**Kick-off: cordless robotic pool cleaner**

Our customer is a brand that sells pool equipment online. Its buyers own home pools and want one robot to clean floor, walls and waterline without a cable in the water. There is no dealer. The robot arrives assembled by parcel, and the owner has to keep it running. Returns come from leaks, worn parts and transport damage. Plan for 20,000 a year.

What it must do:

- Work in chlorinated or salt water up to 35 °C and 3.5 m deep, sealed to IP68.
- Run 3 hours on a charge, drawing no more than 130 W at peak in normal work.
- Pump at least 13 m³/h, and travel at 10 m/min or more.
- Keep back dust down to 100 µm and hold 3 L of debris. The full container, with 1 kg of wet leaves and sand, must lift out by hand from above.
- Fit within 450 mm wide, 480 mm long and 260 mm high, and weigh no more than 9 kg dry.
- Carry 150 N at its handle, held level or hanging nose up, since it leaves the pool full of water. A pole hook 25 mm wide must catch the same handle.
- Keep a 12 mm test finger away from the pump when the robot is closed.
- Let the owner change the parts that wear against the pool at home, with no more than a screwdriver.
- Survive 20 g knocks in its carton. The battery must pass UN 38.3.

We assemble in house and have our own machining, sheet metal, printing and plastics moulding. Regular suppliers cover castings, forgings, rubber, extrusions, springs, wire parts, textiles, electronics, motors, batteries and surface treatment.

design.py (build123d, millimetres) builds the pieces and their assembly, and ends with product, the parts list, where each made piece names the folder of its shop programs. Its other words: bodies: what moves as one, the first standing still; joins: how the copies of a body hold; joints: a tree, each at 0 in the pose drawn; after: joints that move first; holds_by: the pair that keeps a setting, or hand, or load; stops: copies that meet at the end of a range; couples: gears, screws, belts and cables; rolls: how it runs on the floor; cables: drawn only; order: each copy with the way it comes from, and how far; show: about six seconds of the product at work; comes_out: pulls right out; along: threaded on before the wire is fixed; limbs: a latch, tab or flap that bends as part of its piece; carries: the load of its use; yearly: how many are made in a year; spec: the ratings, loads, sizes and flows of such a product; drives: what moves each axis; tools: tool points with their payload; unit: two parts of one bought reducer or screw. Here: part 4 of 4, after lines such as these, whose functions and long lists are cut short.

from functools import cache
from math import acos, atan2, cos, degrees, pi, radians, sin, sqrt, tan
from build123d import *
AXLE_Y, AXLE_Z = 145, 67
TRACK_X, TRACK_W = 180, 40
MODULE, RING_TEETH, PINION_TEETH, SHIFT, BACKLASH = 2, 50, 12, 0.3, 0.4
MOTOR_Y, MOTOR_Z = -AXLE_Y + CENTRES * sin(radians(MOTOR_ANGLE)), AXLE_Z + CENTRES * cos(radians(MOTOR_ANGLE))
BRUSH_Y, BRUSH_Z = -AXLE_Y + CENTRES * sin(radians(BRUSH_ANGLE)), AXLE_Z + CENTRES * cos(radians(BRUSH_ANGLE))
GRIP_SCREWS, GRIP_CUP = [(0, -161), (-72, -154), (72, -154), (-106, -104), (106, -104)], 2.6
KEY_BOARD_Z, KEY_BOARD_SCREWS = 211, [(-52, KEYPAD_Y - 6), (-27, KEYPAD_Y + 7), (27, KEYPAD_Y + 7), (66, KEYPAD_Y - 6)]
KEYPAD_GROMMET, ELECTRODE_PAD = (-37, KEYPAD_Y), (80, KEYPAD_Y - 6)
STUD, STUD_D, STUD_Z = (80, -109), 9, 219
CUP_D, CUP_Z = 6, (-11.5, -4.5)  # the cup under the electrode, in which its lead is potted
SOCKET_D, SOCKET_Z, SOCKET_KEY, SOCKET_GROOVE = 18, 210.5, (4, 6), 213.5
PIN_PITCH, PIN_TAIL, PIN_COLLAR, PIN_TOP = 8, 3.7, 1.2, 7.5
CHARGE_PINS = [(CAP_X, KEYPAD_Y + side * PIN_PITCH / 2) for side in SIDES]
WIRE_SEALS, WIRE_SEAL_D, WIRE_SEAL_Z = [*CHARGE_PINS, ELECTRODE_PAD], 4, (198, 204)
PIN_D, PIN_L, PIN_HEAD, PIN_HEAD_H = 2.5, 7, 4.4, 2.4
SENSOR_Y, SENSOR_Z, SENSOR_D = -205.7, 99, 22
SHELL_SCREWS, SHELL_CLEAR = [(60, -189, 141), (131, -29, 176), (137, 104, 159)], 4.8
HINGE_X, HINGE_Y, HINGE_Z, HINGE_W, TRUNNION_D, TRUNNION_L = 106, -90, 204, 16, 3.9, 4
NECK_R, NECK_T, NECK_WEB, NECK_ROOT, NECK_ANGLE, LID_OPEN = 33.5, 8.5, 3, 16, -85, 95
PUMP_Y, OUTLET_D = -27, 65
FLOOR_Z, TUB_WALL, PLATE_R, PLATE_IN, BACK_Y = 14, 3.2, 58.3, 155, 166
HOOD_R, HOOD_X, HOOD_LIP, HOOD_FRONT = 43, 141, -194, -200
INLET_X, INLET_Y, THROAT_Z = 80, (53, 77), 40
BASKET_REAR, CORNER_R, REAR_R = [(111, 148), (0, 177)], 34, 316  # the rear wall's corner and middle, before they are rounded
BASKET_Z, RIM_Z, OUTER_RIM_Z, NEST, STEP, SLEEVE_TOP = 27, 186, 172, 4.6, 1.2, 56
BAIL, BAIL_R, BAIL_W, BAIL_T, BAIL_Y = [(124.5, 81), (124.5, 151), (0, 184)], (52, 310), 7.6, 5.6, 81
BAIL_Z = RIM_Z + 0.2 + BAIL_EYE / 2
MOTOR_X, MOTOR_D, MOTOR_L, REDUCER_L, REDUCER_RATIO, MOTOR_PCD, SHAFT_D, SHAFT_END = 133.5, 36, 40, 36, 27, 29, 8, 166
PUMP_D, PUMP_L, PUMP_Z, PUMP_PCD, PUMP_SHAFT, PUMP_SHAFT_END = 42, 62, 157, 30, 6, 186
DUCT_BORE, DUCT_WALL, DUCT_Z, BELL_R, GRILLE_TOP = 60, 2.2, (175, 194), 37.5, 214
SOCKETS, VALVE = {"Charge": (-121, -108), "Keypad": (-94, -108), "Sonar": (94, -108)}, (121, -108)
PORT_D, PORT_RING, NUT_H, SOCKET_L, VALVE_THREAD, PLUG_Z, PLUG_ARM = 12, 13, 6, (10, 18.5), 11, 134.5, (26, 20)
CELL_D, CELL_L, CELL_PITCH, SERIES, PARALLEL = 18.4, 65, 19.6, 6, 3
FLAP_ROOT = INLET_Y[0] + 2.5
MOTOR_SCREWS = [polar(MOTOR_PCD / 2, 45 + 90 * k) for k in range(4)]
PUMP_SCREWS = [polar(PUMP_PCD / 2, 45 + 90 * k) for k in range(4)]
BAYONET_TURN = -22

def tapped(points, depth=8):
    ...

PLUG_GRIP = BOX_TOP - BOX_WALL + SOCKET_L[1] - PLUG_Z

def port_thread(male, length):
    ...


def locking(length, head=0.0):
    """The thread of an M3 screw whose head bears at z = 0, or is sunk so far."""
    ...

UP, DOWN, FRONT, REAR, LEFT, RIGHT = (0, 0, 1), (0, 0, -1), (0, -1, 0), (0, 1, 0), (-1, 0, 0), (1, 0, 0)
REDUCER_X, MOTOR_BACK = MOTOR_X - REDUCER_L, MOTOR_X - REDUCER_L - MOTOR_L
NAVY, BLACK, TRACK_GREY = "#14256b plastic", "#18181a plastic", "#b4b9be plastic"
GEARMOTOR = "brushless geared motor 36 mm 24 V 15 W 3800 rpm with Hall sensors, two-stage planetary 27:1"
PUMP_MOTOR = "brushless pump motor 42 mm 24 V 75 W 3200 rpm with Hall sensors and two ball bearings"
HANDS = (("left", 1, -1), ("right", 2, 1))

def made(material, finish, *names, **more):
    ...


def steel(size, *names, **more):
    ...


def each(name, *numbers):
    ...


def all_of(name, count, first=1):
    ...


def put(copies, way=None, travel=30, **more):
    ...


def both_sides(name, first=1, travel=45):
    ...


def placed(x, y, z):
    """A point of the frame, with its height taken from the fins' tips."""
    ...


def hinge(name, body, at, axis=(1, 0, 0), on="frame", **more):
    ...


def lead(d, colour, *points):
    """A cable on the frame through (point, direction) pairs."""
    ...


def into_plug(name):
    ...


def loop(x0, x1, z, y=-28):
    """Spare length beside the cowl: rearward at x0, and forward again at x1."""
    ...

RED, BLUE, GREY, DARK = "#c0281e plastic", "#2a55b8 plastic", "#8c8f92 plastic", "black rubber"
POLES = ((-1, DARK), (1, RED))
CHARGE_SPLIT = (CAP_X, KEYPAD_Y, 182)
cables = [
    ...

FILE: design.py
    # from the shell to its plugs
    *[lead(2, colour, ((*at, SOCKET_Z - PIN_TAIL), DOWN), ((*at, WIRE_SEAL_Z[0] - 1), DOWN), (CHARGE_SPLIT, DOWN)) for at, (_, colour) in zip(CHARGE_PINS, POLES)],
    lead(4.8, DARK, (CHARGE_SPLIT, DOWN), ((-80, -68, 152), (-0.1, 1, -0.5)), *loop(-86, -118, 146), *into_plug("Charge")),
    lead(4, GREY, ((*KEYPAD_GROMMET, KEY_BOARD_Z), DOWN), ((*KEYPAD_GROMMET, 198), DOWN), ((-50, -88, 165), (-0.6, 0.1, -1)), ((-76, -62, 138), (-0.2, 1, -0.2)),
         *loop(-78, -104, 136), *into_plug("Keypad")),
    lead(3, DARK, ((0, SENSOR_Y + 16, SENSOR_Z), REAR), ((20, -172, 101), (1, 0.3, 0.1)), ((70, -165, 104), (1, 0.4, 0.3)), ((82, -138, 134), (0, 1, 0.7)), ((79, -110, 140), REAR),
         *loop(80, 106, 138), *into_plug("Sonar")),
    lead(2, BLUE, ((*STUD, STUD_Z - PIN_L), DOWN), ((*STUD, STUD_Z + CUP_Z[0]), DOWN), ((STUD[0], -103.8, 201.5), (0, 0.4, -1)), ((STUD[0], -98.4, 189), REAR),
         ((*ELECTRODE_PAD, WIRE_SEAL_Z[0] - 1), UP), ((*ELECTRODE_PAD, KEY_BOARD_Z), UP)),
]

meshes = {grade: [f"{grade} front mesh-1", *each(f"{grade} side mesh", 1, 2), f"{grade} rear mesh-1"] for grade in ("Fine", "Coarse")}
codings = {"Charge": "T-coded 4-pole 12 A", "Keypad": "A-coded 8-pole 2 A", "Sonar": "B-coded 4-pole 4 A"}
sleeves = {"left": "Brush sleeve left-1", "right": "Brush sleeve right-1"}
cell_columns = [all_of("Cell", PARALLEL, 1 + PARALLEL * k) for k in range(SERIES)]

linked = {"Cell link-1": (0, 1), "Cell link-2": (2, 3), "Cell link-3": (4, 5), "Cell link-4": (3, 4), "Cell link-5": (1, 2), "End link-1": (0,), "End link-2": (5,)}

product = {
    "name": "Cordless tracked pool cleaner",
    "yearly": 20000,
    "pieces": {
        **made("ASA", NAVY, "Upper shell", "Rear panel", "Handle grip", "Handle well", "Side cover"),
        **made("ABS", NAVY, "Chassis"),
        **made("ABS", "#7d7d7b plastic", "Pump deck"),
        **made("ABS", BLACK, "Duct", "Filter chamber", "Impeller cover", "Electrode bush", "Brush core"),
        **made("PC", "#8e8e8c clear", "Lid"),
        **made("PC", "clear", "Basket window"),
        **made("PC", BLACK, "Hinge"),
        **made("PC", "#4a4a4c plastic", "Keypad strip"),
        **made("PC", "#7d7d7b plastic", "Basket cover"),
        **made("PP", "#a9aaa8 plastic", "Outer basket", "Inner basket"),
        **{f"{grade} {wall} mesh": {"folder": f"{grade.lower()}_rear_mesh" if wall == "rear" else f"{wall}_mesh", "material": "fabric", "finish": finish}
           for grade, finish in (("Fine", "#d0d0ce plastic"), ("Coarse", "#d0d0ce clear")) for wall in ("front", "side", "rear")},
        **made("PBT-GF30", "#d5d7d8 plastic", "Bail"),
        **made("PP", "#d5d7d8 plastic", "Basket clip"),
        **made("acetal (POM)", "#55595e plastic", "Drive wheel", "Idler wheel"),
        **made("acetal (POM)", "#e8e6dc plastic", "Brush bush", "Shaft bush"),
        **made("acetal (POM)", BLACK, "Brush support"),
        **made("PBT-GF30", "#e8e6dc plastic", "Pinion", "Brush gear", "Bushing", "Wheel disc"),
        **made("PBT-GF30", TRACK_GREY, "Drive plug", "Idle plug"),
        **made("PP-GF30", BLACK, "Impeller"),
        **made("PC-ABS V0", BLACK, "Box", "Box cover", "Cell holder", "Pack strap"),
        **made("TPU", TRACK_GREY, "Track"),
        **made("TPE", TRACK_GREY, "Brush sleeve left", "Brush sleeve right", "Guide lip"),
        **made("silicone", "#f07ab8 plastic", "Key pad"),
        **made("silicone", "#c9532f plastic", "Gasket"),
        **made("silicone", "#8c8f92 plastic", "Inlet flap"),
        **made("rubber EPDM", "black rubber", "Charge cap", "Drain flap"),
        **made("foam", "#e6e6e0 plastic", "Float", "Nose float"),
        **made("stainless steel 316", "stainless steel", "Contact pin", "Motor plate"),
        **made("stainless steel 316", "gold", "Charge pin"),
        **made("steel DC01", "nickel", "Cell link", "End link"),
        **made("FR4", "green plastic", "Main board", "Protection board", "Keypad board"),
        **steel("TAPPING 2.2x6.5", "Keypad screw"),
        **steel("TAPPING 2.9x9.5", "Lip screw", "Grip screw", "Support screw", "Duct screw", "Chamber screw", "Board screw", "Pack screw", "Plate screw", "Lid screw", "Deck screw"),
        **steel("TAPPING 2.9x13", "Well screw", "Box screw"),
        **steel("TAPPING 3.5x13", "Shell screw", "Panel screw", "Foot screw"),
        **steel("TAPPING 3.5x16", "Axle screw"),
        **steel("pan head screw M3x10 to ISO 7045, with locking patch", "Motor screw", threads=locking(10)),
        **steel("countersunk screw M3x8 to ISO 10642, with locking patch", "Pinion screw", "Impeller screw", threads=locking(8, 1.86)),
        **steel("ISO4035 M12x1", "Port nut"),
        **steel("coiled spring pin 2x14 to ISO 8750", "Bail pin"),
        **steel("bonded seal washer M3 3.6x7.5x1, stainless with an NBR lip", "Sealing washer"),  # its lip is not drawn
        **{f"{name} socket": {"bought": f"M12 panel socket to IEC 61076-2, {coding}, IP68, potted, with leads", "material": "stainless steel 316", "finish": "stainless steel", "grams": 14,
                              "threads": port_thread(True, SOCKET_L[1])} for name, coding in codings.items()},
        **{f"{name} plug": {"bought": f"M12 angled plug to IEC 61076-2, {coding}, IP68, moulded on its lead", "material": "PVC", "finish": BLACK, "grams": 14,
                            "threads": port_thread(False, PLUG_GRIP)} for name, coding in codings.items()},
        "Relief valve": {"bought": "battery pressure relief vent M12x1, IP68, opens outward at 0.2 bar", "material": "PA6", "finish": BLACK, "grams": 4, "threads": port_thread(True, VALVE_THREAD)},
        "Port ring": {"bought": "ORING 13x1.5"},
        "Plate ring": {"bought": "ORING 45x1.5"},
        "Potting": {"bought": "polyurethane potting resin", "material": "resin", "finish": BLACK, "grams": 0.2},
        "Cell": {"bought": "lithium-ion cell 18650 3.6 V 3.2 Ah", "material": "steel DC01", "finish": "#3a9a5c plastic", "grams": 47},
        "Thermistor": {"bought": "film NTC thermistor 10k", "material": "PET", "finish": "#c98a2b plastic", "grams": 0.2},
        "Grommet": {"bought": "potted cable grommet 8 x 4", "material": "rubber EPDM", "finish": "black rubber", "grams": 0.5},
        "Wire seal": {"bought": "silicone single-wire seal 4x6 for a 2 mm wire", "material": "silicone", "finish": "#c9532f plastic", "grams": 0.1},
        "Drive seal": {"bought": "spring-loaded shaft lip seal 8x16x5 FKM", "material": "rubber FKM", "finish": "black rubber", "grams": 2},
        "Pump seal": {"bought": "spring-loaded shaft lip seal 6x16x5 FKM", "material": "rubber FKM", "finish": "black rubber", "grams": 2},
        **{name: {"bought": "epoxy-coated neodymium block magnet 18x8x3", "material": "neodymium", "finish": BLACK, "grams": 3.2} for name in ("Lid magnet", "Shell magnet")},
        "Transducer": {"bought": "potted underwater ultrasonic transducer 22 mm 200 kHz 24 V", "material": "ABS", "finish": NAVY, "grams": 14},
        "Drive motor": {"bought": GEARMOTOR, "material": "steel", "finish": "blackened steel", "grams": 125},
        "Drive rotor": {"bought": GEARMOTOR, "material": "steel", "finish": "steel", "grams": 45},
        "Reducer": {"bought": GEARMOTOR, "material": "steel", "finish": "zinc steel", "grams": 130, "threads": tapped([(*at, MOTOR_X) for at in MOTOR_SCREWS])},
        "Reducer output": {"bought": GEARMOTOR, "material": "stainless steel 316", "finish": "stainless steel", "grams": 65, "threads": tapped([(0, 0, SHAFT_END)])},
        "Pump motor": {"bought": PUMP_MOTOR, "material": "steel", "finish": "blackened steel", "grams": 340, "threads": tapped([(*at, PUMP_Z) for at in PUMP_SCREWS])},
        "Pump rotor": {"bought": PUMP_MOTOR, "material": "stainless steel 316", "finish": "stainless steel", "grams": 120, "threads": tapped([(0, 0, PUMP_SHAFT_END)])},
    },
    "bodies": {
        "frame": ["Chassis-1"],
        **{f"{hand} pinion": [f"Reducer output-{n}", f"Pinion-{n}", f"Pinion screw-{n}"] for hand, n, _ in HANDS},
        **{f"{hand} rotor": [f"Drive rotor-{n}"] for hand, n, _ in HANDS},
        **{f"{hand} wheel": [f"Drive wheel-{n}"] for hand, n, _ in HANDS},
        **{f"{hand} idler": [f"Idler wheel-{n}"] for hand, n, _ in HANDS},
        **{f"{hand} brush": [f"Brush gear-{n}", f"Drive plug-{n}", f"Brush core-{n}", f"Idle plug-{n}", sleeves[hand]] for hand, n, _ in HANDS},
        "impeller": ["Pump rotor-1", "Impeller-1", "Impeller screw-1"],
        "lid": ["Lid-1", *each("Hinge", 1, 2), *all_of("Lid screw", 4), *each("Lid magnet", 1, 2)],
        "basket": ["Outer basket-1", *meshes["Fine"], "Inner basket-1", *meshes["Coarse"], "Inlet flap-1", "Basket cover-1", "Basket window-1", *each("Basket clip", 1, 2), *each("Bail pin", 1, 2)],
        "bail": ["Bail-1"],
    },
    "joins": [
        ["Drain flap-1", "Chassis-1", "snap"], ["Inlet flap-1", "Inner basket-1", "snap"], ["Grommet-1", "Upper shell-1", "snap"],
        ["Thermistor-1", "Cell-12", "glue"], ["Transducer-1", "Upper shell-1", "glue"], ["Keypad strip-1", "Upper shell-1", "glue"], ["Electrode bush-1", "Upper shell-1", "glue"],
        ["Charge pin-1", "Keypad strip-1", "glue"], ["Charge pin-2", "Keypad strip-1", "glue"], ["Contact pin-1", "Electrode bush-1", "glue"], ["Potting-1", "Electrode bush-1", "glue"],
        ["Charge cap-1", "Keypad strip-1", "press"], ["Nose float-1", "Handle well-1", "glue"], ["Basket window-1", "Basket cover-1", "weld"],
        ["Impeller cover-1", "Duct-1", "snap"],  # a bayonet that clicks past a ridge
        *[[frame_of, panel, "overmould"] for frame_of, grade in (("Outer basket-1", "Fine"), ("Inner basket-1", "Coarse")) for panel in meshes[grade]],
        *[[seal, "Upper shell-1", "press"] for seal in all_of("Wire seal", 3)],
        *[[seal, "Box-1", "press"] for seal in all_of("Drive seal", 4)],
        *[[seal, "Motor plate-1", "press"] for seal in all_of("Pump seal", 2)],
        *[[link, one, "weld"] for link, columns in linked.items() for k in columns for one in cell_columns[k]],
        *[join for hand, n, _ in HANDS for join in (
            [sleeves[hand], f"Brush core-{n}", "snap"],
            [f"Float-{n}", "Handle grip-1", "glue"], [f"Shaft bush-{n}", "Box-1", "press"], [f"Bail pin-{n}", "Basket cover-1", "press"],
            [f"Lid magnet-{n}", "Lid-1", "glue"], [f"Shell magnet-{n}", "Upper shell-1", "glue"],
            [f"Basket clip-{n}", "Outer basket-1", "weld"], ["Basket cover-1", f"Basket clip-{n}", "snap"],
            [f"Side cover-{n}", f"Wheel disc-{n}", "snap"], [f"Side cover-{n}", f"Wheel disc-{n + 2}", "snap"])],
    ],
    "joints": [
        *[joint for hand, _, s in HANDS for joint in (
            hinge(f"{hand} pinion", f"{hand} pinion", (s * MOTOR_X, MOTOR_Y, MOTOR_Z)),
            hinge(f"{hand} rotor", f"{hand} rotor", (s * REDUCER_X, MOTOR_Y, MOTOR_Z)),
            hinge(f"{hand} track", f"{hand} wheel", (s * TRACK_X, -AXLE_Y, AXLE_Z)),
            hinge(f"{hand} idler", f"{hand} idler", (s * TRACK_X, AXLE_Y, AXLE_Z)),
            hinge(f"{hand} brush", f"{hand} brush", (s * HOOD_X, BRUSH_Y, BRUSH_Z)))],
        hinge("impeller", "impeller", (0, PUMP_Y, PUMP_Z), UP),
        hinge("lid", "lid", (0, HINGE_Y, HINGE_Z), range=[0, LID_OPEN], holds_by="hand"),  # two pairs of magnets hold it shut
        {"name": "basket", "type": "slide", "on": "frame", "moves": "basket", "at": placed(0, BAIL_Y, BASKET_Z), "axis": UP, "range": [0, 170], "comes_out": True, "holds_by": "hand", "after": {"lid": LID_OPEN}},
        hinge("bail", "bail", (0, BAIL_Y, BAIL_Z), on="basket", range=[0, 90], holds_by="hand", after={"lid": LID_OPEN}),
    ],
    "limbs": [{"name": "inlet flap", "of": "Inlet flap-1", "box": [[-INLET_X - 4, FLAP_ROOT, -0.5], [INLET_X + 4, INLET_Y[1] + 7, 2]],
               "at": placed(0, FLAP_ROOT, SLEEVE_TOP + 0.35), "axis": (1, 0, 0), "range": [0, 70]}],
    "stops": [*[{"joint": "lid", "at": LID_OPEN, "between": [one, "Upper shell-1"]} for one in each("Hinge", 1, 2)], {"joint": "lid", "at": 0, "between": ["Lid-1", "Upper shell-1"]},
              {"joint": "basket", "at": 0, "between": ["Outer basket-1", "Filter chamber-1"]}, {"joint": "bail", "at": 90, "between": ["Bail-1", "Basket cover-1"]}],
    "couples": [couple for hand, n, _ in HANDS for couple in (
        {"follows": f"{hand} pinion", "drive": f"{hand} track", "ratio": RING_TEETH / PINION_TEETH, "between": [f"Pinion-{n}", f"Drive wheel-{n}"]},
        {"follows": f"{hand} rotor", "drive": f"{hand} pinion", "ratio": REDUCER_RATIO, "between": [f"Drive rotor-{n}", f"Reducer output-{n}"], "unit": True},
        {"follows": f"{hand} brush", "drive": f"{hand} track", "ratio": RING_TEETH / PINION_TEETH, "between": [f"Brush gear-{n}", f"Drive wheel-{n}"]},
        {"follows": f"{hand} idler", "drive": f"{hand} track", "between": [f"Idler wheel-{n}", f"Drive wheel-{n}"], "belt": f"Track-{n}"})],
    "drives": [  # speeds at 21.6 V
        *[{"joint": f"{hand} track", "by": [f"Drive motor-{n}", f"Drive rotor-{n}"], "rated": 3, "peak": 6, "speed": 180} for hand, n, _ in HANDS],
        {"joint": "impeller", "by": ["Pump motor-1", "Pump rotor-1"], "rated": 0.22, "peak": 0.3, "speed": 17280},
    ],
    "tools": [{"on": "Inner basket-1", "at": placed(0, BAIL_Y, SLEEVE_TOP), "payload_kg": 1}],  # a basket full of wet leaves and sand
    "rolls": {"along": FRONT, "wheels": [[f"{hand} track", f"Drive wheel-{n}"] for hand, n, _ in HANDS]},  # it runs on the tracks round these wheels
    "cables": cables,
    "order": [
        {"group": "pack", "steps": [
            put("Cell holder-1"), put(all_of("Cell", SERIES * PARALLEL), REAR, 12), put("Cell holder-2", REAR, 12), put("Thermistor-1", UP, 10),
            put(all_of("Cell link", 3), FRONT, 15), put([*each("Cell link", 4, 5), *each("End link", 1, 2)], REAR, 15)]},
        {"group": "cover", "steps": [
            put("Box cover-1"), put("Plate ring-1", UP, 10), put("Motor plate-1", UP, 15), put(all_of("Plate screw", 4), UP, 25),
            put("Pump seal-1", UP, 15), put("Pump seal-2", UP, 15), put(["Pump motor-1", "Pump rotor-1"], DOWN, 90),
            put(all_of("Sealing washer", 4, 9), UP, 15), put(all_of("Motor screw", 4, 9), UP, 25),
            put(all_of("Port ring", 3), DOWN, 25), put([f"{name} socket-1" for name in SOCKETS], DOWN, 45), put(all_of("Port nut", 3), UP, 25),
            put("Port ring-4", UP, 10), put("Relief valve-1", UP, 15), put("Port nut-4", DOWN, 25),
            put("Main board-1", DOWN, 30), put(all_of("Board screw", 4), DOWN, 25)]},
        {"group": "motor box", "steps": [
            put("Box-1"), *both_sides("Drive seal", 1, 25), *both_sides("Drive seal", 3, 25), *both_sides("Shaft bush", 1, 15),
            put("Protection board-1", UP, 80), put(each("Board screw", 5, 6), UP, 80),
            *[put([f"{part}-{n}" for part in ("Drive motor", "Drive rotor", "Reducer", "Reducer output")], path=[(-s * 36, 0, 0), (0, 0, 50)]) for _, n, s in HANDS],
            *[put(all_of(part, 4, 4 * n - 3), (s, 0, 0), 25) for part in ("Sealing washer", "Motor screw") for _, n, s in HANDS],
            put("@pack", UP, 80), put("Pack strap-1", UP, 80), put(all_of("Pack screw", 4), UP, 80), put("Gasket-1", UP, 10), put("@cover", UP, 100), put(all_of("Box screw", 16), UP, 40),
            put("Impeller-1", UP, 20), put("Impeller screw-1", UP, 15), put("Duct-1", UP, 60), put(all_of("Duct screw", 4), UP, 70)]},
        {"group": "keys", "steps": [put("Keypad strip-1"), put(each("Charge pin", 1, 2), UP, 20), put("Key pad-1", DOWN, 15)]},
        {"group": "electrode", "steps": [put("Electrode bush-1"), put("Contact pin-1", UP, 12), put("Potting-1", in_place="poured")]},
        {"group": "lid", "steps": [put("Lid-1"), put(each("Lid magnet", 1, 2), path=[(0, -15, 0), (0, 0, -30)])]},
        {"group": "grip", "steps": [put("Handle grip-1"), put(each("Float", 1, 2), UP, 10)]},
        {"group": "top", "steps": [
            put("Upper shell-1"), put("Grommet-1", UP, 25), put(all_of("Wire seal", 3), DOWN, 130), put("Keypad board-1", UP, 20), put(all_of("Keypad screw", 4), UP, 20), put("@keys", UP, 20),
            put("@electrode", UP, 20), put("Charge cap-1", UP, 15), put("Transducer-1", REAR, 30), put(each("Shell magnet", 1, 2), REAR, 25),
            put("Pump deck-1", DOWN, 150), put(each("Deck screw", 1, 2), DOWN, 140),
            put(each("Hinge", 1, 2), DOWN, 140), put("@grip", DOWN, 145), put(all_of("Grip screw", len(GRIP_SCREWS)), DOWN, 140),
            put("Handle well-1", DOWN, 135), put(each("Well screw", 1, 2), DOWN, 140), put("Nose float-1", DOWN, 95),
            put("@lid", UP, 90), put(all_of("Lid screw", 4), DOWN, 140)]},
        *[{"group": f"{hand} roller", "steps": [
            put(f"Brush core-{n}"), put(sleeves[hand], in_place="wound"), put(f"Drive plug-{n}", (s, 0, 0), 20), put(f"Idle plug-{n}", (-s, 0, 0), 20)]} for hand, n, s in HANDS],
        {"group": "brush", "steps": [put("Brush support-1"), *[put(f"@{hand} roller", (s, 0, 0), 20) for hand, _, s in HANDS]]},
        {"group": "coarse basket", "steps": [put(meshes["Coarse"]), put("Inner basket-1", DOWN, 150), put("Inlet flap-1", UP, 140)]},
        {"group": "basket top", "steps": [put("Basket cover-1"), put("Basket window-1", UP, 25), put("Bail-1", DOWN, 15), *both_sides("Bail pin", 1, 20)]},
        {"group": "baskets", "steps": [
            put(meshes["Fine"]), put("Outer basket-1", DOWN, 150), *both_sides("Basket clip", 1, 12), put("@coarse basket", UP, 160),
            put("@basket top", path=[(0, 0, 0.1), (0, -3, 0), (0, 0, 45)], turn={"at": placed(0, BASKET_REAR[1][1] - 5, RIM_Z), "axis": LEFT, "angle": 1.2})]},
        put("Chassis-1"), put("Filter chamber-1", UP, 165), put(all_of("Chamber screw", 4), UP, 165), put("@motor box", UP, 165), put(all_of("Foot screw", 4), DOWN, 25),
        put("Guide lip-1", DOWN, 10), put(all_of("Lip screw", 3), DOWN, 20),
        put("Drain flap-1", REAR, 45), put("Rear panel-1", REAR, 40), put(all_of("Panel screw", 4), REAR, 45),
        put("Impeller cover-1", UP, 40, turn={"at": (0, PUMP_Y, 0), "axis": UP, "angle": BAYONET_TURN}), put("@baskets", UP, 200),
        put([f"{name} plug-1" for name in SOCKETS], UP, 25), put("@top", UP, 160), put(all_of("Shell screw", 2 * len(SHELL_SCREWS)), DOWN, 180),
        put("@brush", DOWN, 90), put(each("Support screw", 1, 2), DOWN, 20),
        *[step for part in ("Brush bush", "Brush gear", "Pinion", "Pinion screw") for step in both_sides(part, 1, 70)],
        *[step for first in (1, 3) for step in both_sides("Bushing", first)], *both_sides("Drive wheel"), *both_sides("Idler wheel"),
        *[step for part in ("Wheel disc", "Axle screw") for first in (1, 3) for step in both_sides(part, first)],
        put("Track-1", in_place="wound"), put("Track-2", in_place="wound"), *both_sides("Side cover"),
    ],
    "show": [
        {"move": {"inlet flap": 60, "impeller": 720}, "seconds": 0.5},
        {"move": {"roll": 400, "impeller": 3600}, "seconds": 2, "steady": True},
        {"move": {"roll": 100, "impeller": 5760}, "seconds": 1.5, "steady": True},
        {"move": {"inlet flap": 0, "lid": LID_OPEN}, "seconds": 1},
        {"move": {"bail": 90}, "seconds": 0.5},
        {"move": {"basket": 170}, "seconds": 1},
    ],
    "carries": [{"on": ["Handle grip-1"], "newtons": 150, "way": UP}, {"on": ["Upper shell-1"], "newtons": 150, "way": FRONT}],  # lifted full of water, and hanging by its handle
    "spec": {"size": [400, 430, 230], "grams": 7900, "volts": 21.6, "watts": 130, "ip": 68, "run_hours": 3,
             "flows": [{"of": "water", "bar": 0.05, "in": placed(0, sum(INLET_Y) / 2, FLOOR_Z + 6), "out": placed(DUCT_BORE / 3, PUMP_Y, GRILLE_TOP + 2), "open": {"inlet flap": 60}, "bore": 4}]},
}
